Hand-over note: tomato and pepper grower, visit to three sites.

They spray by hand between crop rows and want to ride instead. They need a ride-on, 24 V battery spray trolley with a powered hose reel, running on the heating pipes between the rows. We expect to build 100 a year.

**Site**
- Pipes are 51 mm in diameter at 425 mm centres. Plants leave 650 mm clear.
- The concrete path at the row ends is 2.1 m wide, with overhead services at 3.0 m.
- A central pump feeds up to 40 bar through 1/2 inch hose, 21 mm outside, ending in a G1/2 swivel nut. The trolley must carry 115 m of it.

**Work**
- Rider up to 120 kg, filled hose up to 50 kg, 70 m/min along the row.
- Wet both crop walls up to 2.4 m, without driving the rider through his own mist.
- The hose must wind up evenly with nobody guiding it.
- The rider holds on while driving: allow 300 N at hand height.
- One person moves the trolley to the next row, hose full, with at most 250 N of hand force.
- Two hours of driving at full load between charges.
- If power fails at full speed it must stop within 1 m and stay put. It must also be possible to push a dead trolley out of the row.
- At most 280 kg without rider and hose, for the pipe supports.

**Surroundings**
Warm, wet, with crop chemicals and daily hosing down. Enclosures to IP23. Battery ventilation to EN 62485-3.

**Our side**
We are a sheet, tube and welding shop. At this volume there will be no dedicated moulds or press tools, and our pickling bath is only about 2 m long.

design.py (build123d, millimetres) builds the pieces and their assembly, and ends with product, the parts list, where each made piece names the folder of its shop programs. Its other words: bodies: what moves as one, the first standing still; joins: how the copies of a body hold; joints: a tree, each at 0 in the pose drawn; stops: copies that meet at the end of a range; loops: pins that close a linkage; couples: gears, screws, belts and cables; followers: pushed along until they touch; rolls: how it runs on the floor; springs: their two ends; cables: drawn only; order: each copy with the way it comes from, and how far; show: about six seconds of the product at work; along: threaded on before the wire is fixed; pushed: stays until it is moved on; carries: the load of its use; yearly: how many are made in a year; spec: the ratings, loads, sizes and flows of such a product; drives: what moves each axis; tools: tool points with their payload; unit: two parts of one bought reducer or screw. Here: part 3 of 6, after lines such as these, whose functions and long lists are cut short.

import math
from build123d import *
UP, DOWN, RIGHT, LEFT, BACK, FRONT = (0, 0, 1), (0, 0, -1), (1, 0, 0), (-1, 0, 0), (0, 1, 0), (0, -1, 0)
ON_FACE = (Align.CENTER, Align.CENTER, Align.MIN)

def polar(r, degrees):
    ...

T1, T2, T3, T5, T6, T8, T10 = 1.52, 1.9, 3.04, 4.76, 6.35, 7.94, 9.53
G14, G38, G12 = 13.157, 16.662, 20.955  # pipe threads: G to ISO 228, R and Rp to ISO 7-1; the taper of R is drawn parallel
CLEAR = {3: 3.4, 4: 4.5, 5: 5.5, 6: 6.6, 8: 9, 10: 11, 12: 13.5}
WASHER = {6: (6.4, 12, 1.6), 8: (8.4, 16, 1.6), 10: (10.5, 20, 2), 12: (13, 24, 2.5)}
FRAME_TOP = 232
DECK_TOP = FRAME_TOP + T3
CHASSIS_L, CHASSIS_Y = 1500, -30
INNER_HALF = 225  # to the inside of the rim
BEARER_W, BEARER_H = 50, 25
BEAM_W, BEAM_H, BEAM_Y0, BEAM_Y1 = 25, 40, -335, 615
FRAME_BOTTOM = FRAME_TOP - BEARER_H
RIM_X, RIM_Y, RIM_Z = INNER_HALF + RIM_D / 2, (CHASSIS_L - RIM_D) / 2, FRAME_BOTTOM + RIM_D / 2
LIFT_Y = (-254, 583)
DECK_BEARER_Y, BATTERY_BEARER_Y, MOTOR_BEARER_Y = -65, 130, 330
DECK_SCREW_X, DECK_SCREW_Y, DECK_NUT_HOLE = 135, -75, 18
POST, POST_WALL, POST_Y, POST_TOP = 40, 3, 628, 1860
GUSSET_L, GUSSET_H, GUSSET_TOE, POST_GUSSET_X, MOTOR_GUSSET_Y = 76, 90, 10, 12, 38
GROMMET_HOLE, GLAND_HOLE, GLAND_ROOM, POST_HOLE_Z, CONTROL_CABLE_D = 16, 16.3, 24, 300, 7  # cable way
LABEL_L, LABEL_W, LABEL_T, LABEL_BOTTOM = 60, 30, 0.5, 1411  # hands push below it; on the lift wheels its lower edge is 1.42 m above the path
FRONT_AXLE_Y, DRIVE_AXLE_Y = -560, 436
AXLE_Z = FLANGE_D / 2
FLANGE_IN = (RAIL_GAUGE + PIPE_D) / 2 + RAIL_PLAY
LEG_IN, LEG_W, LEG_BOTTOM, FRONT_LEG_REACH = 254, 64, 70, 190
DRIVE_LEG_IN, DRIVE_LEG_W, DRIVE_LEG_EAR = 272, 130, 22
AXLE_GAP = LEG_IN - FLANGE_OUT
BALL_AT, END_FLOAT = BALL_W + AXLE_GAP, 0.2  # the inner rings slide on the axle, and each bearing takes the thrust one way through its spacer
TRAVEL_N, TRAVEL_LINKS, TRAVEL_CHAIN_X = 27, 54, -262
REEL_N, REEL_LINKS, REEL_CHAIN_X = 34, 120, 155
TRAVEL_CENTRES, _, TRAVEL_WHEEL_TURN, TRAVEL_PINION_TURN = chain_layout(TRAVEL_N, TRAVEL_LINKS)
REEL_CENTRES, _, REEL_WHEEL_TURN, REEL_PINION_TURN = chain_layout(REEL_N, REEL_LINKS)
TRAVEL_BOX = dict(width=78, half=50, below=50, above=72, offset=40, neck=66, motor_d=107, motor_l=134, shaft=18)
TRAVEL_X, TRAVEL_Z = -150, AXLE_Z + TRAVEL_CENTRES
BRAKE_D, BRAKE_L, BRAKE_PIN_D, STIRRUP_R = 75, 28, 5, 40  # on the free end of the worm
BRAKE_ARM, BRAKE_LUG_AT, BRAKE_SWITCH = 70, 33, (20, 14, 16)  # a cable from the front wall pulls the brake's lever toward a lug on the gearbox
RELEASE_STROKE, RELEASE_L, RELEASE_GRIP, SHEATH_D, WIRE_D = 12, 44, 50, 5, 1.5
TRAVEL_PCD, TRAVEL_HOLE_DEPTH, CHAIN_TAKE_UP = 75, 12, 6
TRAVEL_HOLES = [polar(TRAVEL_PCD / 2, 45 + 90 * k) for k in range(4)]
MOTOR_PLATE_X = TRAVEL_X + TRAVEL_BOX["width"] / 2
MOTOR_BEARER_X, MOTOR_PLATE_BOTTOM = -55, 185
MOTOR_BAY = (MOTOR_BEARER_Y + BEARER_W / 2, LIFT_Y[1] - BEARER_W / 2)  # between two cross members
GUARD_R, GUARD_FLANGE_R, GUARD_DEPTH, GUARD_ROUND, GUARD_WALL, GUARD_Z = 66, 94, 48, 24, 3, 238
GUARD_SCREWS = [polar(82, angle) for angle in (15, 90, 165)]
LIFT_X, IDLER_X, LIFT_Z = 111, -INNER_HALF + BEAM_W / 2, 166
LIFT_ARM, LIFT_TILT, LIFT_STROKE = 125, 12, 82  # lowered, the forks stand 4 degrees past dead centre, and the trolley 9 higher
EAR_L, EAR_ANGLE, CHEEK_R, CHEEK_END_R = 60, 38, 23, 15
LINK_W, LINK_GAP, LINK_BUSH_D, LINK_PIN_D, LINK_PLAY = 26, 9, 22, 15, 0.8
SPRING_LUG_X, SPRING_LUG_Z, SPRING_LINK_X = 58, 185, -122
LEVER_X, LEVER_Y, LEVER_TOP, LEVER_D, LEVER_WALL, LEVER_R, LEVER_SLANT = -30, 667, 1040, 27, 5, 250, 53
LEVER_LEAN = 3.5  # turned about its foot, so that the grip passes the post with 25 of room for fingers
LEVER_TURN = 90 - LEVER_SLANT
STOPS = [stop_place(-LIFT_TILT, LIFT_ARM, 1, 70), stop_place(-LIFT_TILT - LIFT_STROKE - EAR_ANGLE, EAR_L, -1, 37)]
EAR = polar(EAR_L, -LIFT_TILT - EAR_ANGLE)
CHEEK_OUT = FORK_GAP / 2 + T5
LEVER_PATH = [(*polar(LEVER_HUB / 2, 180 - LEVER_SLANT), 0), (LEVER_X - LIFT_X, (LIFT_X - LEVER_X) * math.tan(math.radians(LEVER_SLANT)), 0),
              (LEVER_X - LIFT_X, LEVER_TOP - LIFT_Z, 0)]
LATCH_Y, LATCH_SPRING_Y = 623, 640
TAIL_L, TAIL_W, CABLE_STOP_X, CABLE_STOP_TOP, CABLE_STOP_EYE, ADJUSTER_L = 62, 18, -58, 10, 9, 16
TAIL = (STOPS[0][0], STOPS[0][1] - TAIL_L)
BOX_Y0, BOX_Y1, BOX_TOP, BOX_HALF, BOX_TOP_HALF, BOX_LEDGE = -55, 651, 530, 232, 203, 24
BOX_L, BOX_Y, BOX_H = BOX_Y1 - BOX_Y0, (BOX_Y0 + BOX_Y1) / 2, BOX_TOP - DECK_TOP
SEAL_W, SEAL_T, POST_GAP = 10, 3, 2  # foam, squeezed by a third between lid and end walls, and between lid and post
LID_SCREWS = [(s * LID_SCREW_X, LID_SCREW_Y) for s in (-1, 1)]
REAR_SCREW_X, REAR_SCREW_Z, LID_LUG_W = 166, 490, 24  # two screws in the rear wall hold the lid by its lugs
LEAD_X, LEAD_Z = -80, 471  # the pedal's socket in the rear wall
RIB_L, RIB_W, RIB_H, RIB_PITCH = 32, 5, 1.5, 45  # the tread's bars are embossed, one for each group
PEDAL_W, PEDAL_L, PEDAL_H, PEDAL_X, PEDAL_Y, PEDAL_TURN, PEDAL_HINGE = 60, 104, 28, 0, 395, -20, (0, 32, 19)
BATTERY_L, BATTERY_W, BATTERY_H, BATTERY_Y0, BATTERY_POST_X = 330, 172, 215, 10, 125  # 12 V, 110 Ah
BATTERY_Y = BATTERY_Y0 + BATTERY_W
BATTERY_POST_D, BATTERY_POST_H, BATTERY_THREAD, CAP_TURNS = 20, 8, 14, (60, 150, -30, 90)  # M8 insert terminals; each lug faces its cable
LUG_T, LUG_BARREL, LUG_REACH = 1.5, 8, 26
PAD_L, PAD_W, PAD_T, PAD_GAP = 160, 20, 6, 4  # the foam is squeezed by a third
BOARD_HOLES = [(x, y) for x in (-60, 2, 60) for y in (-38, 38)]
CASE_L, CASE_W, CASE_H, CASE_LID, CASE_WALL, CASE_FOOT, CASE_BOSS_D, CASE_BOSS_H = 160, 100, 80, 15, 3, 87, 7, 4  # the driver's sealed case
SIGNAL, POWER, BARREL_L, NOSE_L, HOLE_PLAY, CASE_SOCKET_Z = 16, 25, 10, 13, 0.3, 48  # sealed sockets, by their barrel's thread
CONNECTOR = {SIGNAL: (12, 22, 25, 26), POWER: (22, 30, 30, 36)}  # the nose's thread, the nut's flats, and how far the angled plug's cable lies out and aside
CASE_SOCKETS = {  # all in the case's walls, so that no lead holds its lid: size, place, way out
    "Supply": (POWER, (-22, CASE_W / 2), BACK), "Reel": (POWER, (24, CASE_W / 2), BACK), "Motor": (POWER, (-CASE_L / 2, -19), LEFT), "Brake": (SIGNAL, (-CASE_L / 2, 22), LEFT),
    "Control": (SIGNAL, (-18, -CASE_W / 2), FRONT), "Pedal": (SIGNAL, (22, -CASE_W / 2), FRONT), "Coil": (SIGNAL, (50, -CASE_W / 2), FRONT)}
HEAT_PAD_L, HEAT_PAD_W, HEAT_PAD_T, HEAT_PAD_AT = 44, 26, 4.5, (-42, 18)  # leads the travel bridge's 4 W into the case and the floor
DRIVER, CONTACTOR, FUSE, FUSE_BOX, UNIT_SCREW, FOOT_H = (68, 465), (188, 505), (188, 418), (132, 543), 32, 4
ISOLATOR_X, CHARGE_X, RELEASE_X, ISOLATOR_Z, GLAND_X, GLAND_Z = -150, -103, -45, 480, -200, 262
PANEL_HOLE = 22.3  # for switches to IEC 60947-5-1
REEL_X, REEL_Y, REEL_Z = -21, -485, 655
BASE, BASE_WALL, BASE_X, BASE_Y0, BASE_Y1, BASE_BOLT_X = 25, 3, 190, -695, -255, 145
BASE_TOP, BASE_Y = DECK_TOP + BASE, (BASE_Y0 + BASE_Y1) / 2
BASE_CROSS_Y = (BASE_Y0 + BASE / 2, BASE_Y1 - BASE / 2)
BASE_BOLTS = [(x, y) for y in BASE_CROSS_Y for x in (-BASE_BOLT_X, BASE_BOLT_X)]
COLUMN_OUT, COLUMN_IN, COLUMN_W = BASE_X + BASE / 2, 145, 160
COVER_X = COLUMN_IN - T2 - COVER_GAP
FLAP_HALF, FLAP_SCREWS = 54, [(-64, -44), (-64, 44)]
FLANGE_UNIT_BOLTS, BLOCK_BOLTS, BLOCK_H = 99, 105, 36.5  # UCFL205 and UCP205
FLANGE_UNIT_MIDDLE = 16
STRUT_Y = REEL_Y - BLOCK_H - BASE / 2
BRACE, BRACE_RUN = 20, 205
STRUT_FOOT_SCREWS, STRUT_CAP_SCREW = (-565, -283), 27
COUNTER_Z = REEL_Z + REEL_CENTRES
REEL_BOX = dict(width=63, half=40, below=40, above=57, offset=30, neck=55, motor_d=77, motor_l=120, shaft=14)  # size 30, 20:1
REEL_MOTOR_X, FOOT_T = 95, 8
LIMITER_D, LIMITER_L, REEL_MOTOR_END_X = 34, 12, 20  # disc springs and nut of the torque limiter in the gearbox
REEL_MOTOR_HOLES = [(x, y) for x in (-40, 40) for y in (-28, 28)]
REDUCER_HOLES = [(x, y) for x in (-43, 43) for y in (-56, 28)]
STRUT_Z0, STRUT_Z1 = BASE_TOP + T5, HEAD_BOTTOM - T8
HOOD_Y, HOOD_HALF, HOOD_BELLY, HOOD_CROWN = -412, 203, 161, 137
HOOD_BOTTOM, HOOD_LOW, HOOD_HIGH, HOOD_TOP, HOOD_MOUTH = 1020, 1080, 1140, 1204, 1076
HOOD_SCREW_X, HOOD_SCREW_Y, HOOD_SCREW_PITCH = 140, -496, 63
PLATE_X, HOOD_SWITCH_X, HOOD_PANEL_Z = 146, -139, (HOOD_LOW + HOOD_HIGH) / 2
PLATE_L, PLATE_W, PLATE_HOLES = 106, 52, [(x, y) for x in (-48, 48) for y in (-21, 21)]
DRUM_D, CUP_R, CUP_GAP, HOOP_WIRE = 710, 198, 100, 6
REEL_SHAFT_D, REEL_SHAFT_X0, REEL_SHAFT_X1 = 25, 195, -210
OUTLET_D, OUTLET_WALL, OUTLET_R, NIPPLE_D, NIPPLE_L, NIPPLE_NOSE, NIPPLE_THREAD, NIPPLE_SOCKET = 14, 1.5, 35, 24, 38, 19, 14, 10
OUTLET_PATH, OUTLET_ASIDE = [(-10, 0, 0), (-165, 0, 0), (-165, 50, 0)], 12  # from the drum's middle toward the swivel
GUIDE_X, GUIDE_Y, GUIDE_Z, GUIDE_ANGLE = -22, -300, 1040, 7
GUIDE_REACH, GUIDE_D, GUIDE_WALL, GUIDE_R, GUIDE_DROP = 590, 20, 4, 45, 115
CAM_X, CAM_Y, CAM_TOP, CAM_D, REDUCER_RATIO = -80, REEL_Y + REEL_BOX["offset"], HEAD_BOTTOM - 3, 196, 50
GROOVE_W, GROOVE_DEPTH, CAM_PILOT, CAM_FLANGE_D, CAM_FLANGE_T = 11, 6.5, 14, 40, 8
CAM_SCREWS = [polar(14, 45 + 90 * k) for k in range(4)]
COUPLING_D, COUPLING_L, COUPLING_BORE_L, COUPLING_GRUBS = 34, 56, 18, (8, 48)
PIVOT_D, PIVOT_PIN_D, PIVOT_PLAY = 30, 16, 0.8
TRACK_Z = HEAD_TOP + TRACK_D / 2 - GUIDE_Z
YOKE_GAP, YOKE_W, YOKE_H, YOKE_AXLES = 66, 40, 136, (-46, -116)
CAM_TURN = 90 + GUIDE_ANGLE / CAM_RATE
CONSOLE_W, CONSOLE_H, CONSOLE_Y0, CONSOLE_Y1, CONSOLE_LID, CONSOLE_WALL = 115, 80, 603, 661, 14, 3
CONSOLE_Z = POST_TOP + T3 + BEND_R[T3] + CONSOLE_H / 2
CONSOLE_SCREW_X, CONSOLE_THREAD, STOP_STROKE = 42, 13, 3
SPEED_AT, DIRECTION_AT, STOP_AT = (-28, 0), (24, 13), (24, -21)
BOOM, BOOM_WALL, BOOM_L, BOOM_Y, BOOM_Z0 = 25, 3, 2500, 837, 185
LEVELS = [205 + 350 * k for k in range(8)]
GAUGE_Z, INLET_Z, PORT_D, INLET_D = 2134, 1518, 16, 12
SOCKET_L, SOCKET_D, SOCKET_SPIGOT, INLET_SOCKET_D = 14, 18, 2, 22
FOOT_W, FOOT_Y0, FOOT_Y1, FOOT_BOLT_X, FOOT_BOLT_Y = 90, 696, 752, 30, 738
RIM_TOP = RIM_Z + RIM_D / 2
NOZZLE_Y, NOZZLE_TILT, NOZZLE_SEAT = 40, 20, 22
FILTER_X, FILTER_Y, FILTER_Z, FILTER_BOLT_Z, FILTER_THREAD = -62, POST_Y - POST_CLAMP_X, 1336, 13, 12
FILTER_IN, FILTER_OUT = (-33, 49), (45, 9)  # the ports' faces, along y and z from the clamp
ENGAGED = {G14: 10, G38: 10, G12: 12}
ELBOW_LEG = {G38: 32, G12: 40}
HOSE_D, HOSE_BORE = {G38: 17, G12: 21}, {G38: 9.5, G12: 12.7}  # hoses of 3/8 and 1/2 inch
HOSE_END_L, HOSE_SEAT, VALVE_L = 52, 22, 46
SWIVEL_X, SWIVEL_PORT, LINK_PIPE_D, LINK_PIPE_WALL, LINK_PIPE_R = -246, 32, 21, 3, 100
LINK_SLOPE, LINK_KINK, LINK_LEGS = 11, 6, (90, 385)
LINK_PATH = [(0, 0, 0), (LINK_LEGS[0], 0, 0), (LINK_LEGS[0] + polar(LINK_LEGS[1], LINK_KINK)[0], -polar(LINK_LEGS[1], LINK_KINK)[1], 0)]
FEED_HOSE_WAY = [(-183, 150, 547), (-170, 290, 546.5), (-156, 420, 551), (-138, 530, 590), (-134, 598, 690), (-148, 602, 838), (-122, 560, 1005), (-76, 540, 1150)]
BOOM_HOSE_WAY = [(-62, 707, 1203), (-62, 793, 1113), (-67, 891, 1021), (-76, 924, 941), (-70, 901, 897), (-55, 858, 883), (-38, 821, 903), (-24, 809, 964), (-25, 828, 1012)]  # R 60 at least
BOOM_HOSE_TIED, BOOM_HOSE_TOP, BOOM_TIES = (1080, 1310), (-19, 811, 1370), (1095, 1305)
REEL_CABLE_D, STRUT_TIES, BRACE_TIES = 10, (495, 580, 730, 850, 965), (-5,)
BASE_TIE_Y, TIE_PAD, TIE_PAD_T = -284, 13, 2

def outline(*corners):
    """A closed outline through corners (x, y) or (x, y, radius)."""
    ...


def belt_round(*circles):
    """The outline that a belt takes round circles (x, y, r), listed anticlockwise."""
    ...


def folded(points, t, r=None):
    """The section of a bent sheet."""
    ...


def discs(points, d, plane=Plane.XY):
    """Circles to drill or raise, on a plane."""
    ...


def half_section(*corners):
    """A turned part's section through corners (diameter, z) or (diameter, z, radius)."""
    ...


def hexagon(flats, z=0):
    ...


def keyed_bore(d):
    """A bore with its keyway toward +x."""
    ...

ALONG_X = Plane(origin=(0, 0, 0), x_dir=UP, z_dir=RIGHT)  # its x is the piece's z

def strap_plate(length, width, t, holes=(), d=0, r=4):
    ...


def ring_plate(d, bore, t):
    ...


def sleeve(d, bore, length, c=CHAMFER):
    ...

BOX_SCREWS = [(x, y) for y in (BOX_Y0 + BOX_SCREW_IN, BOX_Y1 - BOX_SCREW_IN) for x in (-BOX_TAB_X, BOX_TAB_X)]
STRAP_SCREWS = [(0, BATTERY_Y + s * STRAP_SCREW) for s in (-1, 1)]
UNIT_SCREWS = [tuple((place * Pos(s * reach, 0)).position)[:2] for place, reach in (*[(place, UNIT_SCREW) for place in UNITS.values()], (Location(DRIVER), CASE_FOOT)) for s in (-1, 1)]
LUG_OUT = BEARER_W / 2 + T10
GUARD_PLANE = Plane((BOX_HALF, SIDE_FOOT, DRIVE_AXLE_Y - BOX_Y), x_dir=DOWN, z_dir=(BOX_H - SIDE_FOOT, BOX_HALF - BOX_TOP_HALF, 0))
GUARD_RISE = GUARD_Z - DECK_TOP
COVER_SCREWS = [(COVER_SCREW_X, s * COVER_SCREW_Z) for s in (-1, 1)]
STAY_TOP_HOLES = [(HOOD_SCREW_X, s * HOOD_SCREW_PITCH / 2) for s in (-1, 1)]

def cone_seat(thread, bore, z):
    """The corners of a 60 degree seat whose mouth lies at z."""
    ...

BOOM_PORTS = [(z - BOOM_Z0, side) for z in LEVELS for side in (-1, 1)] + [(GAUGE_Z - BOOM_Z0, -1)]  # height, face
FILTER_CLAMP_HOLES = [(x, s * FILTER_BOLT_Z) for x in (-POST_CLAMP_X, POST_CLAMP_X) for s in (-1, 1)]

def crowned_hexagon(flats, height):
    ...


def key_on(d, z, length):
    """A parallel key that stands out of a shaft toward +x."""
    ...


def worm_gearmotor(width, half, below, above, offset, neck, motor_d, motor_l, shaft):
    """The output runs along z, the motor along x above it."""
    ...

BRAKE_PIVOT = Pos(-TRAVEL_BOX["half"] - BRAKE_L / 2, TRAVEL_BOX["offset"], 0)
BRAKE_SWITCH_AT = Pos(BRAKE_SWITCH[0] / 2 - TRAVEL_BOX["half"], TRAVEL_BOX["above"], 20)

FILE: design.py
def make_travel_gearmotor():
    rise, wire = TRAVEL_BOX["above"] - TRAVEL_BOX["offset"], Plane(BRAKE_PIVOT * Pos(BRAKE_LUG_AT, BRAKE_ARM, 0) * Rot(0, 90, 0))
    with BuildPart() as unit:
        add(worm_gearmotor(**TRAVEL_BOX))
        extrude(discs([(TRAVEL_BOX["offset"], 0)], BRAKE_D, Plane.YZ.offset(-TRAVEL_BOX["half"])), amount=-BRAKE_L)
        with Locations(BRAKE_PIVOT):
            Cylinder(BRAKE_PIN_D / 2, 2 * STIRRUP_R + 8)
        extrude(wire * outline((-8, rise - BRAKE_ARM), (8, rise - BRAKE_ARM), (8, 8, 6), (-8, 8, 6)), amount=4)  # the lug for the cable's sheath
        extrude(discs([(0, 0)], SHEATH_D + 3, wire), amount=ADJUSTER_L)
        extrude(discs([(0, 0)], 2, wire), amount=4, mode=Mode.SUBTRACT)
        extrude(discs([(0, 0)], SHEATH_D, wire.offset(4)), amount=ADJUSTER_L, mode=Mode.SUBTRACT)
        with Locations(BRAKE_SWITCH_AT):  # the brake's terminals, and the switch that its lever opens
            Box(BRAKE_SWITCH[0], 2 * BRAKE_SWITCH[1], BRAKE_SWITCH[2])
        extrude(discs(TRAVEL_HOLES, 6, Plane.XY.offset(TRAVEL_BOX["width"] / 2)), amount=-TRAVEL_HOLE_DEPTH, mode=Mode.SUBTRACT)
    return unit.part


def make_brake_lever():
    """A stirrup on the brake's two pins; tilted toward +x, it lifts the armature off the disc."""
    with BuildPart() as lever:
        with BuildSketch(Plane.YZ):
            Circle(STIRRUP_R + 3)
            Rectangle(BRAKE_ARM + 8, 12, align=(Align.MIN, Align.CENTER))
            Circle(STIRRUP_R, mode=Mode.SUBTRACT)
        extrude(amount=5, both=True)
        split(bisect_by=Plane((0, -BRAKE_PIN_D - 1, 0), z_dir=BACK))
        Hole(BRAKE_PIN_D / 2 + 0.05)
        extrude(discs([(BRAKE_ARM, 0)], 2, Plane.YZ), amount=5, both=True, mode=Mode.SUBTRACT)
    return lever.part


def make_travel_motor_shaft():
    with BuildPart() as shaft:
        with Locations((0, 0, -4)):
            Cylinder(TRAVEL_BOX["shaft"] / 2, MOTOR_PLATE_X - TRAVEL_CHAIN_X + 2, align=ON_FACE)
        add(key_on(TRAVEL_BOX["shaft"], 10, 25))
    return shaft.part


def make_reel_gearmotor():
    with BuildPart() as unit:
        add(worm_gearmotor(**REEL_BOX))
        with BuildSketch(Plane.XZ.offset(REEL_BOX["below"])):
            RectangleRounded(76, 96, 6)
            add(discs([(y, x) for x, y in REEL_MOTOR_HOLES], CLEAR[6]), mode=Mode.SUBTRACT)
        extrude(amount=-FOOT_T)
    return unit.part


REEL_MOTOR_END = REEL_CHAIN_X - REEL_MOTOR_END_X
WORM_BOSS, WORM_END = 46, REEL_MOTOR_END_X + 2 * COUPLING_BORE_L - COUPLING_L - CAM_X  # along x from the reducer's output


def make_reel_motor_shaft():
    """The worm wheel drives it through two friction cones, which the nut's disc springs press."""
    d, springs = REEL_BOX["shaft"], REEL_CHAIN_X - REEL_MOTOR_X + REEL_BOX["width"] / 2 + 0.5
    with BuildPart() as shaft:
        revolve(half_section((0, -4), (d, -4), (d, springs), (LIMITER_D, springs), (LIMITER_D, springs + 2), (d + 8, springs + 4), (d, springs + 4), (d, REEL_MOTOR_END), (0, REEL_MOTOR_END)), Axis.Z)
        extrude(hexagon(24, springs + 4), amount=LIMITER_L - 4)
        add([key_on(d, 10, 20), key_on(d, REEL_MOTOR_END - COUPLING_BORE_L / 2, COUPLING_BORE_L - 2)])
    return shaft.part


def make_guide_coupling():  # its hubs, cross slide and friction discs are one piece here
    with BuildPart() as coupling:
        add(sleeve(COUPLING_D, 6, COUPLING_L, 1))
        for z, way in ((0, 1), (COUPLING_L, -1)):
            extrude(Pos(0, 0, z) * keyed_bore(REEL_BOX["shaft"]), amount=way * (COUPLING_BORE_L + 1), mode=Mode.SUBTRACT)
        extrude(discs([(z, 0) for z in COUPLING_GRUBS], 5, ALONG_X), amount=COUPLING_D, mode=Mode.SUBTRACT)
    return coupling.part


def make_reducer():
    """Stands on its output flange; the origin is on the output's axis, level with the worm."""
    worm = Plane((0, -REEL_BOX["offset"], 0), z_dir=RIGHT)
    with BuildPart() as housing:
        extrude(outline((-35, -57, 6), (35, -57, 6), (35, 40, 6), (-35, 40, 6)), amount=32, both=True)
        with BuildSketch(Plane.XY.offset(-REEL_BOX["below"])):
            with Locations((0, -14)):
                RectangleRounded(102, 100, 6)
            add(discs(REDUCER_HOLES, CLEAR[6]), mode=Mode.SUBTRACT)
        extrude(amount=FOOT_T)
        extrude(discs([(0, 0)], 40, worm), amount=WORM_BOSS)
        Cylinder(21, 18, mode=Mode.SUBTRACT)
        extrude(discs([(0, 0)], REEL_BOX["shaft"] + 0.1, Plane.XY.offset(25)), amount=-70, mode=Mode.SUBTRACT)
        extrude(discs([(0, 0)], 20.1, worm), amount=22, both=True, mode=Mode.SUBTRACT)
        extrude(discs([(0, 0)], 26.1, worm.offset(-21.9)), amount=-6.2, mode=Mode.SUBTRACT)
        extrude(discs([(0, 0)], 26.1, worm.offset(17.9)), amount=WORM_BOSS, mode=Mode.SUBTRACT)
    return housing.part


def make_reducer_worm():
    d = REEL_BOX["shaft"]
    with BuildPart() as worm:
        revolve(half_section((0, 28), (26, 28), (26, 22), (20, 22), (20, -18), (26, -18), (26, -WORM_BOSS), (d, -WORM_BOSS), (d, -WORM_END), (0, -WORM_END)), Axis.Z)
        add(key_on(d, COUPLING_BORE_L / 2 - WORM_END, COUPLING_BORE_L - 2))
    return worm.part


CAM_SEAT = CAM_TOP - COUNTER_Z


def make_reducer_output():
    d, face, back = REEL_BOX["shaft"], CAM_SEAT, CAM_SEAT + CAM_FLANGE_T
    with BuildPart() as output:
        revolve(half_section((0, face - 6), (CAM_PILOT - 1, face - 6), (CAM_PILOT, face - 5.5), (CAM_PILOT, face), (CAM_FLANGE_D, face), (CAM_FLANGE_D, back), (d, back),
                             (d, -8), (39, -8), (39, 8), (d, 8), (d, 24), (0, 24)), Axis.Z)
        extrude(discs(CAM_SCREWS, 4, Plane.XY.offset(face)), amount=CAM_FLANGE_T, mode=Mode.SUBTRACT)
    return output.part


# Bought electrics

BATTERY_POSTS = [(s * BATTERY_POST_X, 50) for s in (-1, 1)]


def make_battery():
    with BuildPart() as battery:
        Box(BATTERY_L, BATTERY_W, BATTERY_H, align=ON_FACE)
        fillet(battery.edges(), 4)
        extrude(discs(BATTERY_POSTS, BATTERY_POST_D, Plane.XY.offset(BATTERY_H)), amount=BATTERY_POST_H)
        extrude(discs(BATTERY_POSTS, 8, Plane.XY.offset(BATTERY_H + BATTERY_POST_H)), amount=-BATTERY_THREAD, mode=Mode.SUBTRACT)
    return battery.part


def make_battery_pad():
    return strap_plate(PAD_L, PAD_W, PAD_T, r=1)


def make_cable_lug():
    """The cable leaves toward +x."""
    with BuildPart() as lug:
        extrude(belt_round((0, 0, 8), (11, 0, LUG_BARREL / 2)), amount=LUG_T)
        with BuildSketch(Plane.YZ.offset(12)):
            with Locations((0, LUG_BARREL / 2)):
                Circle(LUG_BARREL / 2)
                Circle(LUG_BARREL / 2 - 1, mode=Mode.SUBTRACT)
        extrude(amount=LUG_REACH - 12)
        extrude(discs([(0, 0)], 8.4), amount=LUG_T, mode=Mode.SUBTRACT)
    return lug.part


def make_terminal_cap():
    """Grips a battery's terminal and covers its bolt; the lug passes through a slot toward +x."""
    bore, across, top = BATTERY_POST_D - 0.4, BATTERY_POST_D + 4, BATTERY_POST_H + 10
    with BuildPart() as cap:
        revolve(half_section((bore, 0), (across, 0), (across, top + 2, 3), (0, top + 2), (0, top), (bore, top)), Axis.Z)
        with Locations((across / 2, 0, 0)):
            Box(10, LUG_BARREL + 3, BATTERY_POST_H + LUG_BARREL, align=ON_FACE, mode=Mode.SUBTRACT)
    return cap.part


def make_lid_seal(length):
    return strap_plate(length, SEAL_W, SEAL_T, r=0.5)


def make_push_label():
    return strap_plate(LABEL_L, LABEL_W, LABEL_T, r=2)


def make_post_seal():
    """Stuck round the post; it stands on the rear wall and fills the lid's notch."""
    with BuildPart() as seal:
        with BuildSketch():
            RectangleRounded(POST + 2 * SEAL_T, POST + 2 * SEAL_T, 1.5 * POST_WALL + SEAL_T)
            RectangleRounded(POST, POST, 1.5 * POST_WALL, mode=Mode.SUBTRACT)
        extrude(amount=T2 + T3)
    return seal.part


def footed_unit(width, height, studs=((-14, 0), (14, 0)), stud_d=8):
    """A block on a foot, with its terminals on top."""
    with BuildPart() as unit:
        add(strap_plate(2 * UNIT_SCREW + 16, 26, FOOT_H, [(-UNIT_SCREW, 0), (UNIT_SCREW, 0)], CLEAR[5]))
        Box(46, width, height, align=ON_FACE)
        extrude(discs(studs, stud_d, Plane.XY.offset(height)), amount=12)
    return unit.part


CONTACTOR_H, FUSE_H, BLOCK_DEPTH, BEZEL_H = 70, 24, 36, 5
FUSE_WAYS = dict(coil=-10, charge=10)


def make_contactor():
    return footed_unit(44, CONTACTOR_H)


def make_fuse_holder():
    return footed_unit(26, FUSE_H)


def make_fuse_box():
    return footed_unit(30, FUSE_H, [(x, s * 8) for x in FUSE_WAYS.values() for s in (-1, 1)], 6)


def make_switch_head(d, plate=0):
    """A bezel, or a square plate, with its threaded barrel; the panel's face is at z = 0."""
    with BuildPart() as head:
        with BuildSketch():
            RectangleRounded(plate, plate, 3) if plate else Circle(d / 2 + 3)
        extrude(amount=BEZEL_H)
        extrude(discs([(0, 0)], d), amount=-12)
        Hole(3.05)
        extrude(discs([(0, 0)], 9.1, Plane.XY.offset(-7.9)), amount=-5, mode=Mode.SUBTRACT)
    return head.part

def make_switch_knob(d, height, wing=0, stroke=0.2):
    with BuildPart() as knob:
        revolve(half_section((0, -10), (9, -10), (9, -8), (6, -8), (6, BEZEL_H + stroke), (d, BEZEL_H + stroke), (d - 2, BEZEL_H + height, 2), (0, BEZEL_H + height)), Axis.Z)
        if wing:
            with BuildSketch(Plane.XY.offset(BEZEL_H + height)):
                SlotOverall(d - 6, 7, rotation=90)
            extrude(amount=wing)
    return knob.part


def make_contact_block(d, side):  # the fixing nut and the block that clips onto it are one piece here
    """Screws onto a barrel from behind the panel."""
    with BuildPart() as block:
        with BuildSketch():
            RectangleRounded(side, side, 3)
        extrude(amount=BLOCK_DEPTH)
        Cylinder(d / 2, 13, align=ON_FACE, mode=Mode.SUBTRACT)
    return block.part


CONSOLE_D = CONSOLE_Y1 - CONSOLE_Y0


def box_corners(w, h):
    return [(x * (w / 2 - 7), y * (h / 2 - 7)) for x in (-1, 1) for y in (-1, 1)]


def box_half(w, h, wall, parting, depth):
    """Half of an enclosure, with a screw post in each corner; it reaches from the parting so far along z."""
    with BuildPart() as half:
        with BuildSketch(Plane.XY.offset(parting)):
            RectangleRounded(w, h, 5)
        extrude(amount=depth)
        with BuildSketch(Plane.XY.offset(parting)):
            RectangleRounded(w - 2 * wall, h - 2 * wall, 2)
            with Locations(*box_corners(w, h)):
                RectangleRounded(12, 12, 3, mode=Mode.SUBTRACT)
        extrude(amount=depth - math.copysign(wall, depth), mode=Mode.SUBTRACT)
    return half.part


CONSOLE_CORNERS, CASE_CORNERS = box_corners(CONSOLE_W, CONSOLE_H), box_corners(CASE_L, CASE_W)
CASE_PARTING, BOARD_Z = CASE_H - CASE_LID, CASE_WALL + CASE_BOSS_H


def make_driver_case():
    with BuildPart() as case:
        add(strap_plate(2 * CASE_FOOT + 14, 26, FOOT_H, [(-CASE_FOOT, 0), (CASE_FOOT, 0)], CLEAR[5]))
        Box(CASE_L - CASE_WALL, CASE_W, FOOT_H, align=ON_FACE, mode=Mode.SUBTRACT)
        add(box_half(CASE_L, CASE_W, CASE_WALL, CASE_PARTING, -CASE_PARTING))
        extrude(discs(BOARD_HOLES, CASE_BOSS_D), amount=BOARD_Z)
        extrude(discs(BOARD_HOLES, 3, Plane.XY.offset(BOARD_Z)), amount=1.5 - BOARD_Z, mode=Mode.SUBTRACT)
        extrude(discs(CASE_CORNERS, 4, Plane.XY.offset(CASE_PARTING)), amount=-CONSOLE_THREAD, mode=Mode.SUBTRACT)
        for d, place, way in CASE_SOCKETS.values():
            extrude(discs([(0, 0)], d + HOLE_PLAY, Plane((*place, CASE_SOCKET_Z), z_dir=way)), amount=-CASE_WALL, mode=Mode.SUBTRACT)
    return case.part


def make_driver_lid():  # its gasket lies in the parting
    with BuildPart() as lid:
        add(box_half(CASE_L, CASE_W, CASE_WALL, CASE_PARTING, CASE_LID))
        extrude(discs(CASE_CORNERS, CLEAR[4]), amount=CASE_H, mode=Mode.SUBTRACT)
    return lid.part


def make_heat_pad():
    return strap_plate(HEAT_PAD_L, HEAT_PAD_W, HEAT_PAD_T, r=1)


def make_console_case():
    with BuildPart() as case:
        add(box_half(CONSOLE_W, CONSOLE_H, CONSOLE_WALL, -CONSOLE_LID, CONSOLE_LID - CONSOLE_D))
        extrude(discs(CONSOLE_CORNERS, 4, Plane.XY.offset(-CONSOLE_LID)), amount=-CONSOLE_THREAD, mode=Mode.SUBTRACT)
        extrude(discs([(s * CONSOLE_SCREW_X, 0) for s in (-1, 1)], CLEAR[4], Plane.XY.offset(-CONSOLE_D)), amount=CONSOLE_WALL, mode=Mode.SUBTRACT)
        extrude(discs([(0, CONSOLE_Y0 - POST_Y)], GLAND_HOLE, Plane.XZ), amount=CONSOLE_H, mode=Mode.SUBTRACT)
    return case.part


def make_console_lid():
    with BuildPart() as lid:
        add(box_half(CONSOLE_W, CONSOLE_H, CONSOLE_WALL, -CONSOLE_LID, CONSOLE_LID))
        extrude(discs(CONSOLE_CORNERS, CLEAR[4]) + discs([SPEED_AT, DIRECTION_AT], PANEL_HOLE) + discs([STOP_AT], 16.3), amount=-CONSOLE_LID, mode=Mode.SUBTRACT)
    return lid.part


def make_pedal_base():
    with BuildPart() as base:
        add(strap_plate(PEDAL_W, PEDAL_L, 4, r=6))
        with Locations((0, PEDAL_HINGE[1] + 3, 0)):
            Box(PEDAL_W - 6, 28, PEDAL_H - 5, align=ON_FACE)
        with Locations(PEDAL_HINGE):
            Cylinder(2.5, PEDAL_W, rotation=(0, 90, 0))
    return base.part


def make_pedal_treadle():
    with BuildPart() as treadle:
        extrude(Plane.YZ * outline((-46, 10), (39, 10), (39, PEDAL_H, 4), (-46, PEDAL_H - 6, 6)), amount=PEDAL_W / 2, both=True)
        extrude(Plane.YZ * outline((-43.5, 9), (40, 9), (40, PEDAL_H - 2.4), (-43.5, PEDAL_H - 8.4, 3)), amount=PEDAL_W / 2 - 2.5, both=True, mode=Mode.SUBTRACT)
        extrude(discs([PEDAL_HINGE[1:]], 5.2, Plane.YZ), amount=PEDAL_W, both=True, mode=Mode.SUBTRACT)
    return treadle.part


def make_grommet(t, bore):
    """Pushed into a wall that lies below z = 0."""
    hole, lip = GROMMET_HOLE, GROMMET_HOLE + 5
    with BuildPart() as grommet:
        revolve(half_section((bore, 1.5), (lip, 1.5, 1), (lip, 0), (hole, 0), (hole, -t), (hole + 1.6, -t), (hole - 1, -t - 2), (bore, -t - 2)), Axis.Z)
    return grommet.part


def make_gland():
    with BuildPart() as gland:
        revolve(half_section((0, -8), (16, -8), (16, 0), (15.2, 0), (15.2, 5.5), (21.2, 5.5), (21.2, 20), (15.2, 25), (0, 25)), Axis.Z)
        extrude(hexagon(19), amount=3.5)
        Hole(REEL_CABLE_D / 2)
    return gland.part


def make_panel_nut(d):
    with BuildPart() as nut:
        add(crowned_hexagon(CONNECTOR[d][1], 5))
        Hole(d / 2)
    return nut.part


def make_socket(d):
    """The wall's outer face is at z = 0."""
    nose = CONNECTOR[d][0]
    with BuildPart() as socket:
        revolve(half_section((0, -BARREL_L), (d, -BARREL_L), (d, 0), (d + 5, 0), (d + 5, 3, 1), (nose, 3), (nose, NOSE_L), (0, NOSE_L)), Axis.Z)
    return socket.part


def make_plug(d):  # its threaded ring and its body are one piece here
    """Angled: the cable leaves toward +x."""
    nose, _, out, aside = CONNECTOR[d]
    ring, back = NOSE_L + 3, 2 * out - NOSE_L - 3
    with BuildPart() as plug:
        revolve(half_section((nose, 4), (nose + 6, 4, 1), (nose + 6, ring, 1), (nose + 3, ring), (nose + 3, back, 4), (0, back), (0, NOSE_L), (nose, NOSE_L)), Axis.Z)
        extrude(discs([(out, 0)], nose, ALONG_X), amount=aside)
        chamfer(plug.edges().group_by(Axis.X)[-1], 1.5)
    return plug.part


# Bought plumbing

SWIVEL_MIDDLE, SWIVEL_NECK, SWIVEL_HEXAGON = REEL_SHAFT_X1 - SWIVEL_X, 4, 20  # from the shaft's end


def make_swivel_rotor():
    with BuildPart() as rotor:
        revolve(half_section((0, -ENGAGED[G12]), (G12, -ENGAGED[G12]), (G12, SWIVEL_NECK), (18, SWIVEL_NECK), (18, SWIVEL_HEXAGON + 9), (0, SWIVEL_HEXAGON + 9)), Axis.Z)
        add(Pos(0, 0, SWIVEL_NECK) * crowned_hexagon(27, SWIVEL_HEXAGON - SWIVEL_NECK))
        Hole(6)
    return rotor.part


def make_swivel_body():
    port, face = ALONG_X.offset(SWIVEL_PORT), Pos(0, 0, SWIVEL_HEXAGON)
    with BuildPart() as body:
        revolve(face * half_section((0, 0.3), (38, 0.3, 2), (38, 32, 6), (0, 32)), Axis.Z)
        extrude(discs([(SWIVEL_MIDDLE, 0)], 28, ALONG_X), amount=SWIVEL_PORT)
        revolve(face * half_section((0, 0), (18.1, 0), (18.1, 9.2), (14, 9.2), (14, 24), (0, 24)), Axis.Z, mode=Mode.SUBTRACT)
        extrude(discs([(SWIVEL_MIDDLE, 0)], 12, port), amount=-SWIVEL_PORT, mode=Mode.SUBTRACT)
        extrude(discs([(SWIVEL_MIDDLE, 0)], G12, port), amount=-ENGAGED[G12], mode=Mode.SUBTRACT)
    return body.part


def make_hose_end(thread, cone=True):
    """A swivel nut that draws a cone into its seat, or a fixed socket."""
    hose, bore, floor = HOSE_D[thread], HOSE_BORE[thread], ENGAGED[thread]
    seat = cone_seat(thread, bore, floor) if cone else [(bore, floor)]
    with BuildPart() as end:
        add(crowned_hexagon(round(thread) + 4, 16))
        revolve(half_section((0, 16), (hose - 2, 16), (hose - 2, 19), (hose + 4, 19, 1.5), (hose + 4, HOSE_END_L), (0, HOSE_END_L)), Axis.Z)
        revolve(half_section((0, 0), (thread, 0), (thread, floor), *seat, (bore, HOSE_SEAT), (hose, HOSE_SEAT), (hose, HOSE_END_L), (0, HOSE_END_L)), Axis.Z, mode=Mode.SUBTRACT)
    return end.part


def seat_room(thread, bore, z):
    """What a cone seat takes out of a male end that points down and ends at z."""
    (mouth, _), (_, depth) = cone_seat(thread, bore, 0)
    return half_section((0, z), (mouth, z), (bore, z - depth), (0, z - depth))


def make_elbow(thread, cone=False):
    """Male at both ends: a taper leg along +x; the other, along -z, is taper too, or has a seat for a swivel nut."""
    bore, r = HOSE_BORE[thread] - 1, ELBOW_LEG[thread] - ENGAGED[thread] - 5
    with BuildPart() as elbow:
        with BuildSketch(Plane.YZ.offset(r)):
            Circle(thread / 2 - 0.5)
            Circle(bore / 2, mode=Mode.SUBTRACT)
        revolve(axis=Axis((r, 0, -r), FRONT), revolution_arc=90)
        for way in (RIGHT, DOWN):
            with BuildSketch(Plane(Vector(way) * r, z_dir=way)):
                add(hexagon(round(thread) + 2))
                Circle(bore / 2, mode=Mode.SUBTRACT)
            extrude(amount=5)
            with BuildSketch(Plane(Vector(way) * (r + 5), z_dir=way)):
                Circle(thread / 2)
                Circle(bore / 2, mode=Mode.SUBTRACT)
            extrude(amount=ENGAGED[thread])
        if cone:
            revolve(seat_room(thread, bore, -ELBOW_LEG[thread]), Axis.Z, mode=Mode.SUBTRACT)
    return elbow.part


def make_valve_body():
    half = VALVE_L / 2
    with BuildPart() as body:
        revolve(half_section((0, half), (26, half), (26, 12), (32, 9), (32, -9), (26, -12), (26, -half), (G12, -half), (G12, -half - ENGAGED[G12]), (0, -half - ENGAGED[G12])), Axis.Z)
        extrude(hexagon(27, half), amount=-10)
        extrude(hexagon(27, -half), amount=8)
        extrude(discs([(0, 0)], 16, ALONG_X), amount=22)
        Hole(6)
        Sphere(10.05, mode=Mode.SUBTRACT)
        extrude(discs([(0, 0)], 8.1, ALONG_X), amount=22, mode=Mode.SUBTRACT)
        extrude(discs([(0, 0)], G12, Plane.XY.offset(half)), amount=-ENGAGED[G12], mode=Mode.SUBTRACT)
        revolve(seat_room(G12, 12, -half - ENGAGED[G12]), Axis.Z, mode=Mode.SUBTRACT)
    return body.part


def make_valve_lever():
    with BuildPart() as lever:
        Sphere(10)
        extrude(discs([(0, 0)], 8, ALONG_X), amount=30)
        Hole(6)
        extrude(Plane.XZ * folded([(23, 10), (23, -14), (48, -32), (56, -80)], 3, 4), amount=8, both=True)
    return lever.part


FILTER_PAD, FILTER_BOTTOM = -POST / 2 - T8 - FILTER_X, -98


def make_filter_body():
    (y_in, z_in), (y_out, z_out) = FILTER_IN, FILTER_OUT
    with BuildPart() as body:
        revolve(half_section((0, FILTER_BOTTOM), (42, FILTER_BOTTOM, 6), (48, -22), (56, -22, 2), (56, 70, 16), (0, 70)), Axis.Z)
        with Locations((FILTER_PAD / 2, 0, 0)):
            Box(FILTER_PAD, 20, 40)
        for y, z, thread in ((y_in, z_in, G12), (y_out, z_out, G38)):
            port = Plane((0, y, z), z_dir=(0, -y, 0))
            extrude(discs([(0, 0)], thread + 8, port), amount=abs(y))
            extrude(discs([(0, 0)], HOSE_BORE[thread], port), amount=abs(y), mode=Mode.SUBTRACT)
            extrude(discs([(0, 0)], thread, port), amount=ENGAGED[thread], mode=Mode.SUBTRACT)
        revolve(half_section((0, FILTER_BOTTOM), (G14, FILTER_BOTTOM), (G14, FILTER_BOTTOM + 12), (34, FILTER_BOTTOM + 12), (34, 60), (0, 60)), Axis.Z, mode=Mode.SUBTRACT)
        extrude(discs([(0, s * FILTER_BOLT_Z) for s in (-1, 1)], 6, Plane.YZ.offset(FILTER_PAD)), amount=-FILTER_THREAD, mode=Mode.SUBTRACT)
    return body.part


def make_drain_cock():
    with BuildPart() as cock:
        revolve(half_section((0, ENGAGED[G14]), (G14, ENGAGED[G14]), (G14, 0), (18, 0), (18, -8), (26, -8, 2), (26, -24, 2), (12, -24), (12, -37), (0, -37)), Axis.Z)
        with Locations((0, 0, -16)):
            Box(46, 6, 12)
    return cock.part


def make_gauge_case():
    with BuildPart() as case:
        revolve(half_section((0, -ENGAGED[G14]), (G14, -ENGAGED[G14]), (G14, 0), (G14, 5), (63, 5, 3), (63, 26), (68, 26), (68, 33, 2), (58, 33), (58, 30), (0, 30)), Axis.Z)
        extrude(hexagon(14), amount=5)
        extrude(discs([(0, 0)], 3), amount=-ENGAGED[G14], mode=Mode.SUBTRACT)
    return case.part


def make_gauge_dial():
    with BuildPart() as dial:
        add(Pos(0, 0, 30) * ring_plate(58, 3, 1.5))
        with BuildSketch(Plane.XY.offset(31.5)):
            with PolarLocations(24, 11, -45, 270, endpoint=True):
                Rectangle(5, 1)
        extrude(amount=-0.4, mode=Mode.SUBTRACT)
    return dial.part


def make_gauge_needle():
    with BuildPart() as needle:
        extrude(Pos(0, 0, 31.5) * belt_round((0, 0, 3), (*polar(21, 225), 0.6)), amount=1)
        extrude(discs([(0, 0)], 3, Plane.XY.offset(30)), amount=1.5)
    return needle.part


NOZZLE_PLANE = Plane((0, NOZZLE_Y, 0), x_dir=BACK, z_dir=(polar(1, NOZZLE_TILT)[0], 0, polar(1, NOZZLE_TILT)[1]))


def make_nozzle_holder():
    """Screws into the boom along -y: drip stop below, a flip-over head with the nozzle on one side and a blank on the other."""
    along = Plane((0, 0, 0), z_dir=BACK)
    stop = Plane((0, 15, 0), z_dir=DOWN)
    with BuildPart() as holder:
        extrude(discs([(0, 0)], G14, along), amount=-ENGAGED[G14])
        extrude(along * hexagon(17), amount=6)
        extrude(discs([(0, 0)], 19, along.offset(6)), amount=22)
        extrude(discs([(0, 0)], 24, along.offset(28)), amount=22)
        extrude(along * hexagon(14, 50), amount=7)
        extrude(discs([(0, 0)], 15, stop), amount=20)
        extrude(stop * hexagon(19, 20), amount=14)
        extrude(discs([(0, 0)], G38, NOZZLE_PLANE), amount=NOZZLE_SEAT + 8)
        extrude(discs([(0, 0)], 15, NOZZLE_PLANE), amount=-14)
        extrude(NOZZLE_PLANE * hexagon(17, -14), amount=-8)
        extrude(discs([(0, 0)], 6, along.offset(-ENGAGED[G14])), amount=ENGAGED[G14] + NOZZLE_Y + 4, mode=Mode.SUBTRACT)
        extrude(discs([(0, 0)], 5, NOZZLE_PLANE), amount=NOZZLE_SEAT + 8, mode=Mode.SUBTRACT)
    return holder.part


def make_nozzle():
    with BuildPart() as nozzle:
        add(crowned_hexagon(21, 13))
        revolve(half_section((0, 13), (13, 13), (11, 21, 2), (0, 21)), Axis.Z)
        revolve(half_section((0, 0), (G38, 0), (G38, 8), (5, 8), (5, 16), (1.5, 18), (1.5, 21), (0, 21)), Axis.Z, mode=Mode.SUBTRACT)
    return nozzle.part


def hose(thread, start, end, *stretches):
    """From one crimped end to the other, in curves through each stretch of points; it runs straight up from one stretch to the next."""
    seats = [[(fitting * Pos(0, 0, z)).position for z in (HOSE_SEAT, HOSE_END_L + 4)] for fitting in (start, end)]
    curves = [list(stretch) for stretch in stretches]
    curves[0].insert(0, seats[0][1])
    curves[-1].append(seats[1][1])
    ways = [Plane(start).z_dir, *[Vector(UP)] * (2 * len(curves) - 2), -Plane(end).z_dir]
    with BuildPart() as part:
        with BuildLine():
            Line(*seats[0])
            for k, curve in enumerate(curves):
                Spline(*curve, tangents=ways[2 * k:2 * k + 2])
                Line(curve[-1], curves[k + 1][0] if curve is not curves[-1] else seats[1][0])
        with BuildSketch(Plane(seats[0][0], z_dir=ways[0])):
            Circle(HOSE_D[thread] / 2)
            Circle(HOSE_BORE[thread] / 2, mode=Mode.SUBTRACT)
        sweep()
    return part.part


def make_feed_hose():
    return hose(G12, *PLACES["Feed hose socket"], *PLACES["Feed hose end"], FEED_HOSE_WAY)


def make_boom_hose():
    low, high = [(-(BOOM + HOSE_D[G38]) / 2 - 0.1, BOOM_Y, z) for z in BOOM_HOSE_TIED]
    return hose(G38, *PLACES["Boom hose end"], BOOM_HOSE_WAY + [low], [high, BOOM_HOSE_TOP])


# Where each copy lies

def at(x, y, z, z_dir=UP, x_dir=None):
    return Plane((x, y, z), x_dir=x_dir, z_dir=z_dir).location


def raised(places, height):
    return [place * Pos(0, 0, height) for place in places]


def radial(place, z, r):
    """On a hub's +x side, pointing outward."""
    return place * Pos(r, 0, z) * Rot(0, 90, 0)


SIDES = ((1, RIGHT), (-1, LEFT))
TURNED, FLIPPED = Rot(0, 0, 180), Rot(180, 0, 0)
TRAVEL_WHEEL = at(-FLANGE_IN, DRIVE_AXLE_Y, AXLE_Z, RIGHT, UP) * Rot(0, 0, TRAVEL_WHEEL_TURN) * FLIPPED
TRAVEL_PINION = at(TRAVEL_CHAIN_X, DRIVE_AXLE_Y, TRAVEL_Z, RIGHT, UP) * Rot(0, 0, TRAVEL_PINION_TURN)
REEL = at(REEL_CHAIN_X, REEL_Y, REEL_Z, LEFT, UP) * Rot(0, 0, REEL_WHEEL_TURN + 2 * 360 / REEL_N)
REEL_PINION = at(REEL_CHAIN_X, REEL_Y, COUNTER_Z, LEFT, UP) * Rot(0, 0, REEL_PINION_TURN)
DRUM = REEL * Pos(0, 0, REEL_CHAIN_X - REEL_X)
DRUM_SIDES = [DRUM * turn * Pos(0, 0, CUP_GAP / 2) for turn in (Rot(0, 0, 0), FLIPPED)]
INSERTS = [REEL * Pos(0, 0, REEL_CHAIN_X - COLUMN_OUT + T3 + FLANGE_UNIT_MIDDLE), REEL * Pos(0, 0, REEL_CHAIN_X + BASE_X) * FLIPPED]
GUIDE = Pos(GUIDE_X, GUIDE_Y, GUIDE_Z) * Rot(0, 0, GUIDE_ANGLE - 90)
CAM = Pos(CAM_X, CAM_Y, CAM_TOP - T10) * Rot(0, 0, CAM_TURN)
COUPLING = REEL_PINION * Pos(0, 0, REEL_MOTOR_END - COUPLING_BORE_L)
OUTLET = DRUM * Pos(0, 0, OUTLET_ASIDE)
NIPPLE = OUTLET * at(*OUTLET_PATH[-1], BACK) * Pos(0, 0, -NIPPLE_SOCKET)
YOKE = GUIDE * Pos(GUIDE_REACH, 0, -GUIDE_DROP)
GUIDE_AXLES = [YOKE * at(0, 0, z, BACK) for z in YOKE_AXLES]
TRACK = GUIDE * at(0, 0, TRACK_Z, RIGHT, BACK)
FORKS = [at(x, y, LIFT_Z, FRONT, RIGHT) * Rot(0, 0, -LIFT_TILT) for x in (LIFT_X, IDLER_X) for y in LIFT_Y]
LIFT_AXLES = [fork * Pos(LIFT_ARM, 0, 0) * turn for fork, turn in zip(FORKS, (FLIPPED, Rot(0, 0, 0)) * 2)]  # z toward the link
EARS = [fork * Pos(*polar(EAR_L, -EAR_ANGLE), 0) * turn for fork, turn in zip(FORKS, (FLIPPED, Rot(0, 0, 0)) * 2)]
LEVER_BLOCK = at(LIFT_X, LEVER_Y, LIFT_Z, FRONT, RIGHT) * Rot(0, 0, LEVER_TURN)
LEVER = LEVER_BLOCK * Rot(0, LEVER_LEAN, 0) * Rot(0, 0, -LEVER_TURN)
GRIP = LEVER * at(*LEVER_PATH[-1], BACK, RIGHT)
LEVER_FOOT = LEVER * Rot(0, 0, LEVER_TURN) * at(0, 0, 0, BACK, RIGHT)  # on the shaft, with z up the slant
LEVER_BEND = LEVER * Pos(LEVER_PATH[1]) * Pos(LEVER_R, LEVER_R * math.tan(math.radians(LEVER_TURN / 2)), 0)  # its centre
CABLE_STOP = at(LIFT_X + CABLE_STOP_X, LATCH_SPRING_Y, LIFT_Z + TAIL[1], RIGHT, BACK)
GEARMOTOR = at(TRAVEL_X, DRIVE_AXLE_Y, TRAVEL_Z, RIGHT, BACK)
BRAKE = GEARMOTOR * BRAKE_PIVOT
RELEASE = at(RELEASE_X, BOX_Y0, ISOLATOR_Z, FRONT, RIGHT)
LATCH = at(LIFT_X, LATCH_Y + T10, LIFT_Z, FRONT, RIGHT)
PAWL_PIN = at(LIFT_X + STOPS[0][0], LIFT_Y[1] + LUG_OUT, LIFT_Z + STOPS[0][1], BACK)
LINK_FACES = [LIFT_Y[0] + CHEEK_OUT + LINK_GAP + T5, LIFT_Y[1] - CHEEK_OUT - LINK_GAP]
SPRING_SEATS = [at(x, y + s * out, z, (0, s, 0)) for x, out, z in ((SPRING_LUG_X, LUG_OUT, SPRING_LUG_Z), (SPRING_LINK_X, CHEEK_OUT + LINK_GAP + T5, LIFT_Z + EAR[1]))
                for y, s in zip(LIFT_Y, (1, -1))]
BOX_SIDES = [at(0, BOX_Y, DECK_TOP, FRONT, RIGHT), at(0, BOX_Y, DECK_TOP, BACK, LEFT)]
GUARD = BOX_SIDES[1] * GUARD_PLANE.location * Pos(0, GUARD_RISE, 0)
HOOD = at(0, HOOD_Y, 0, RIGHT, BACK)
HOOD_BACK = HOOD_Y + HOOD_BELLY
PLATE = at(PLATE_X, HOOD_BACK, HOOD_PANEL_Z, BACK, LEFT)
PLATE_SEATS = [PLATE * Pos(x, y, T1) for x, y in PLATE_HOLES]
CASE = Pos(*DRIVER, DECK_TOP)
BOARD = CASE * Pos(0, 0, BOARD_Z)
BRACE_MIDDLE = at(-BASE_X, STRUT_Y + (BASE + BRACE_RUN) / 2, STRUT_Z0 + BRACE_RUN / 2, (0, -1, 1), (0, 1, 1))
BASE_TIE = at(-BASE_X - BASE / 2, BASE_TIE_Y, DECK_TOP + BASE / 2, LEFT, UP)
CONSOLE = at(0, CONSOLE_Y0, CONSOLE_Z, FRONT, RIGHT)
PANELS = {  # the panel's face, and its thickness
    "Speed": (CONSOLE * Pos(*SPEED_AT), CONSOLE_WALL), "Direction": (CONSOLE * Pos(*DIRECTION_AT), CONSOLE_WALL), "Stop": (CONSOLE * Pos(*STOP_AT), CONSOLE_WALL),
    "Reel switch": (at(HOOD_SWITCH_X, HOOD_BACK, HOOD_PANEL_Z, BACK, LEFT), T2), "Isolator": (at(ISOLATOR_X, BOX_Y0, ISOLATOR_Z, FRONT, RIGHT), T2),
    "Charge socket": (at(CHARGE_X, BOX_Y0, ISOLATOR_Z, FRONT, RIGHT), T2)}
PEDAL = Location((PEDAL_X, PEDAL_Y, BOX_TOP + T3 + RIB_H), PEDAL_TURN)
BOOM_FACE = BOOM_Y - BOOM / 2
SOCKETS = [at(0, BOOM_Y + side * BOOM / 2, BOOM_Z0 + z, (0, side, 0)) for z, side in BOOM_PORTS]
HOLDERS = [Pos(0, BOOM_Y, z) * turn * Pos(0, BOOM / 2 + SOCKET_L, 0) for z in LEVELS for turn in (TURNED, Rot(0, 0, 0))]
GAUGE = at(0, BOOM_FACE - SOCKET_L, GAUGE_Z, FRONT, RIGHT)
FILTER = Pos(FILTER_X, FILTER_Y, FILTER_Z)
INLET_ELBOW = at(FILTER_X, FILTER_Y + FILTER_IN[0] - ELBOW_LEG[G12] + ENGAGED[G12], FILTER_Z + FILTER_IN[1], UP, BACK)
BOOM_ELBOWS = [at(FILTER_X, FILTER_Y + FILTER_OUT[0] + ELBOW_LEG[G38] - ENGAGED[G38], FILTER_Z + FILTER_OUT[1], UP, FRONT),
               at(0, BOOM_FACE - SOCKET_L - ELBOW_LEG[G38] + ENGAGED[G38], INLET_Z, UP, BACK)]
VALVE = INLET_ELBOW * Pos(0, 0, ENGAGED[G12] - ELBOW_LEG[G12] - VALVE_L / 2) * TURNED
LINK_PIPE = Pos(SWIVEL_X, REEL_Y, REEL_Z) * Rot(-LINK_SLOPE, 0, 0) * Rot(0, 0, 90) * Pos(SWIVEL_PORT - ENGAGED[G12], 0, 0)
LINK_PIPE_END = LINK_PIPE * Pos(*LINK_PATH[2]) * Rot(0, 0, -LINK_KINK) * Rot(0, 90, 0)
AXLE_ENDS = [at(x, y, AXLE_Z, (x, 0, 0)) for x, y in ((LEG_IN, FRONT_AXLE_Y), (-LEG_IN, FRONT_AXLE_Y), (LEG_IN, DRIVE_AXLE_Y), (-DRIVE_LEG_IN, DRIVE_AXLE_Y))]
PIVOT_FACES = [at(IDLER_X, y + s * (BEARER_W / 2 + T5), LIFT_Z, (0, s, 0)) for y in LIFT_Y for s in (-1, 1)]
MOTOR_SEATS = [at(MOTOR_PLATE_X + T5, DRIVE_AXLE_Y + y, TRAVEL_Z + z, RIGHT) for y, z in TRAVEL_HOLES]
UNIT_SEATS = [at(COLUMN_OUT, REEL_Y, REEL_Z + s * FLANGE_UNIT_BOLTS / 2, RIGHT) for s in (-1, 1)]
BLOCK_SEATS = [at(-BASE_X, REEL_Y - BLOCK_H + 15, REEL_Z + s * BLOCK_BOLTS / 2, BACK) for s in (-1, 1)]
HOOD_SEATS = [Pos(x, HOOD_SCREW_Y + y, HOOD_TOP) for x, y in STAY_TOP_HOLES]
DECK_SEATS = [Pos(s * DECK_SCREW_X, DECK_SCREW_Y, DECK_TOP) for s in (-1, 1)]
BASE_SEATS = [Pos(x, y, BASE_TOP) for x, y in BASE_BOLTS]
FOOT_SEATS = [Pos(s * FOOT_BOLT_X, FOOT_BOLT_Y, RIM_TOP + 2 * T5) for s in (-1, 1)]
PIVOT_SEAT = GUIDE * Pos(0, 0, -T10 / 2 - PIVOT_PLAY) * FLIPPED
FILTER_SEATS = [at(POST / 2 + T8, POST_Y + y, FILTER_Z + z, RIGHT) for y, z in FILTER_CLAMP_HOLES]
GUARD_SEATS = [GUARD * Pos(x, y, GUARD_WALL) for x, y in GUARD_SCREWS]
LID_SEATS = [Pos(x, BOX_Y + y, BOX_TOP + T3) for x, y in LID_SCREWS]
REAR_SEATS = [at(s * REAR_SCREW_X, BOX_Y1, REAR_SCREW_Z, BACK, RIGHT) for s in (-1, 1)]
CONSOLE_SEATS = [CONSOLE * Pos(s * CONSOLE_SCREW_X, 0, CONSOLE_WALL - CONSOLE_D) for s in (-1, 1)]
COVER_SEATS = [at(x, REEL_Y + COLUMN_W / 2 + T2, REEL_Z + z, BACK) for x, z in COVER_SCREWS]
FLAP_SEATS = [at(COVER_X - T2, REEL_Y + y, REEL_Z + z, LEFT) for y, z in FLAP_SCREWS]
BATTERIES = [Pos(0, BATTERY_Y + s * BATTERY_W / 2, DECK_TOP + T2) for s in (-1, 1)]
TERMINALS = [post * Rot(0, 0, turn) for post, turn in zip([battery * Pos(x, y, BATTERY_H) for battery in BATTERIES for x, y in BATTERY_POSTS], CAP_TURNS)]
GLANDS = [(at(GLAND_X, BOX_Y0, GLAND_Z, FRONT), T2), (at(0, POST_Y, CONSOLE_Z - CONSOLE_H / 2, DOWN), CONSOLE_WALL)]  # seat, wall
LEADS = {**{name: (d, CASE * at(*place, CASE_SOCKET_Z, way, UP), CASE_WALL) for name, (d, place, way) in CASE_SOCKETS.items()},
         "Foot switch": (SIGNAL, at(LEAD_X, BOX_Y1, LEAD_Z, BACK, UP), T2)}  # size, seat, wall
POST_FACE = POST_Y - POST / 2


def behind(places, depth):
    """On the far side of what a bolt passes through."""
    return [place * Pos(0, 0, -depth) * FLIPPED for place in places]


PLACES = {
    "Rim half": [Pos(0, CHASSIS_Y, RIM_Z), Pos(0, CHASSIS_Y, RIM_Z) * TURNED],
    "Side beam": [at(s * (INNER_HALF - BEAM_W / 2), (BEAM_Y0 + BEAM_Y1) / 2, FRAME_TOP - BEAM_H / 2, BACK, LEFT) for s in (1, -1)],
    **{name: [at(0, y, FRAME_TOP - BEARER_H / 2, RIGHT, BACK) for y in ys] for name, ys in (
        ("Cross member", (BATTERY_BEARER_Y, MOTOR_BEARER_Y, LIFT_Y[1])), ("Reel bearer", LIFT_Y[:1]), ("Deck bearer", [DECK_BEARER_Y]),
        ("Axle bearer", [FRONT_AXLE_Y]), ("Front tie", BASE_CROSS_Y[:1]))},
    "Motor bearer": [at(MOTOR_BEARER_X, sum(MOTOR_BAY) / 2, FRAME_TOP - BEARER_H / 2, BACK, LEFT)],
    "Thread bush": [Pos(x, y, FRAME_BOTTOM) for x, y in BASE_BOLTS] + [Pos(-BASE_X, y, DECK_TOP) for y in STRUT_FOOT_SCREWS],
    "Front leg": [at(LEG_IN, FRONT_AXLE_Y, AXLE_Z, FRONT, RIGHT), at(-LEG_IN, FRONT_AXLE_Y, AXLE_Z, BACK, LEFT)],
    "Rear leg": [at(LEG_IN, DRIVE_AXLE_Y, AXLE_Z, FRONT, RIGHT)],
    "Drive leg": [Pos(-DRIVE_LEG_IN, DRIVE_AXLE_Y, AXLE_Z)],
    "Floor": [Pos(0, 0, FRAME_TOP)],

    "Floor nut": behind([Pos(x, y, DECK_TOP) for x, y in BOX_SCREWS + STRAP_SCREWS], T3),
    "Small floor nut": behind([Pos(x, y, DECK_TOP) for x, y in UNIT_SCREWS], T3),
    "Gusset": [at(POST_GUSSET_X, POST_FACE, DECK_TOP, FRONT, RIGHT), at(-POST_GUSSET_X, POST_FACE - T5, DECK_TOP, BACK, LEFT),
               *[at(x, POST_FACE - T5, DECK_TOP, LEFT, FRONT) for x in (POST / 2, T5 - POST / 2)],
               *[at(MOTOR_PLATE_X + T5, DRIVE_AXLE_Y + y, DECK_TOP, FRONT, RIGHT) for y in (-MOTOR_GUSSET_Y, MOTOR_GUSSET_Y + T5)]],
    "Motor plate": [at(MOTOR_PLATE_X, DRIVE_AXLE_Y, TRAVEL_Z, RIGHT, BACK)],
    **{name: [at(x, y + face, LIFT_Z, FRONT, RIGHT) for y in LIFT_Y for face in (-BEARER_W / 2, BEARER_W / 2 + t)] for name, x, t in (("Shaft lug", LIFT_X, T10), ("Pivot lug", IDLER_X, T5))},
    "Stop pin": [at(LIFT_X + x, y, LIFT_Z + z, FRONT) for y, stops in zip(LIFT_Y, (STOPS, STOPS[1:])) for x, z in stops],
    "Pawl pin": [PAWL_PIN],
    "Foot tab": [Pos(0, (FOOT_Y0 + FOOT_Y1) / 2, RIM_TOP)],
    "Post": [Pos(0, POST_Y, FRAME_BOTTOM)],
    "Console bracket": [at(0, POST_Y, POST_TOP, RIGHT, BACK)],
    "Beam plug": [at(s * (INNER_HALF - BEAM_W / 2), y, FRAME_TOP - BEAM_H / 2, way, RIGHT) for s in (1, -1) for y, way in ((BEAM_Y0, FRONT), (BEAM_Y1, BACK))],
    "Post grommet": [at(0, POST_FACE, POST_HOLE_Z, FRONT)],
    "Push label": [at(s * POST / 2, POST_Y, LABEL_BOTTOM + LABEL_L / 2, way, UP) for s, way in SIDES],

    "Front tread": [at(-FLANGE_IN, FRONT_AXLE_Y, AXLE_Z, RIGHT)],
    "Front flange": [at(s * FLANGE_IN, FRONT_AXLE_Y, AXLE_Z, way) for s, way in SIDES],
    "Front hub": [at(s * FLANGE_IN, FRONT_AXLE_Y, AXLE_Z, way) for s, way in SIDES],
    "Drive tread": [at(-FLANGE_IN, DRIVE_AXLE_Y, AXLE_Z, RIGHT)],
    "Drive flange": [at(s * FLANGE_IN, DRIVE_AXLE_Y, AXLE_Z, way) for s, way in SIDES],
    "Rear hub": [at(FLANGE_IN, DRIVE_AXLE_Y, AXLE_Z, RIGHT)],
    "Drive hub": [TRAVEL_WHEEL],
    "Bearing outer ring": raised(AXLE_ENDS, -BALL_AT),
    "Bearing inner ring": raised(AXLE_ENDS, -BALL_AT),
    "Front axle": [at(-LEG_IN, FRONT_AXLE_Y, AXLE_Z, RIGHT)],
    "Drive axle": [at(-DRIVE_LEG_IN, DRIVE_AXLE_Y, AXLE_Z, RIGHT)],
    "Axle spacer": raised(AXLE_ENDS, END_FLOAT - AXLE_GAP),
    "Axle washer": raised(AXLE_ENDS, T5),
    "Axle bolt": raised(AXLE_ENDS, T5 + WASHER[12][2]),
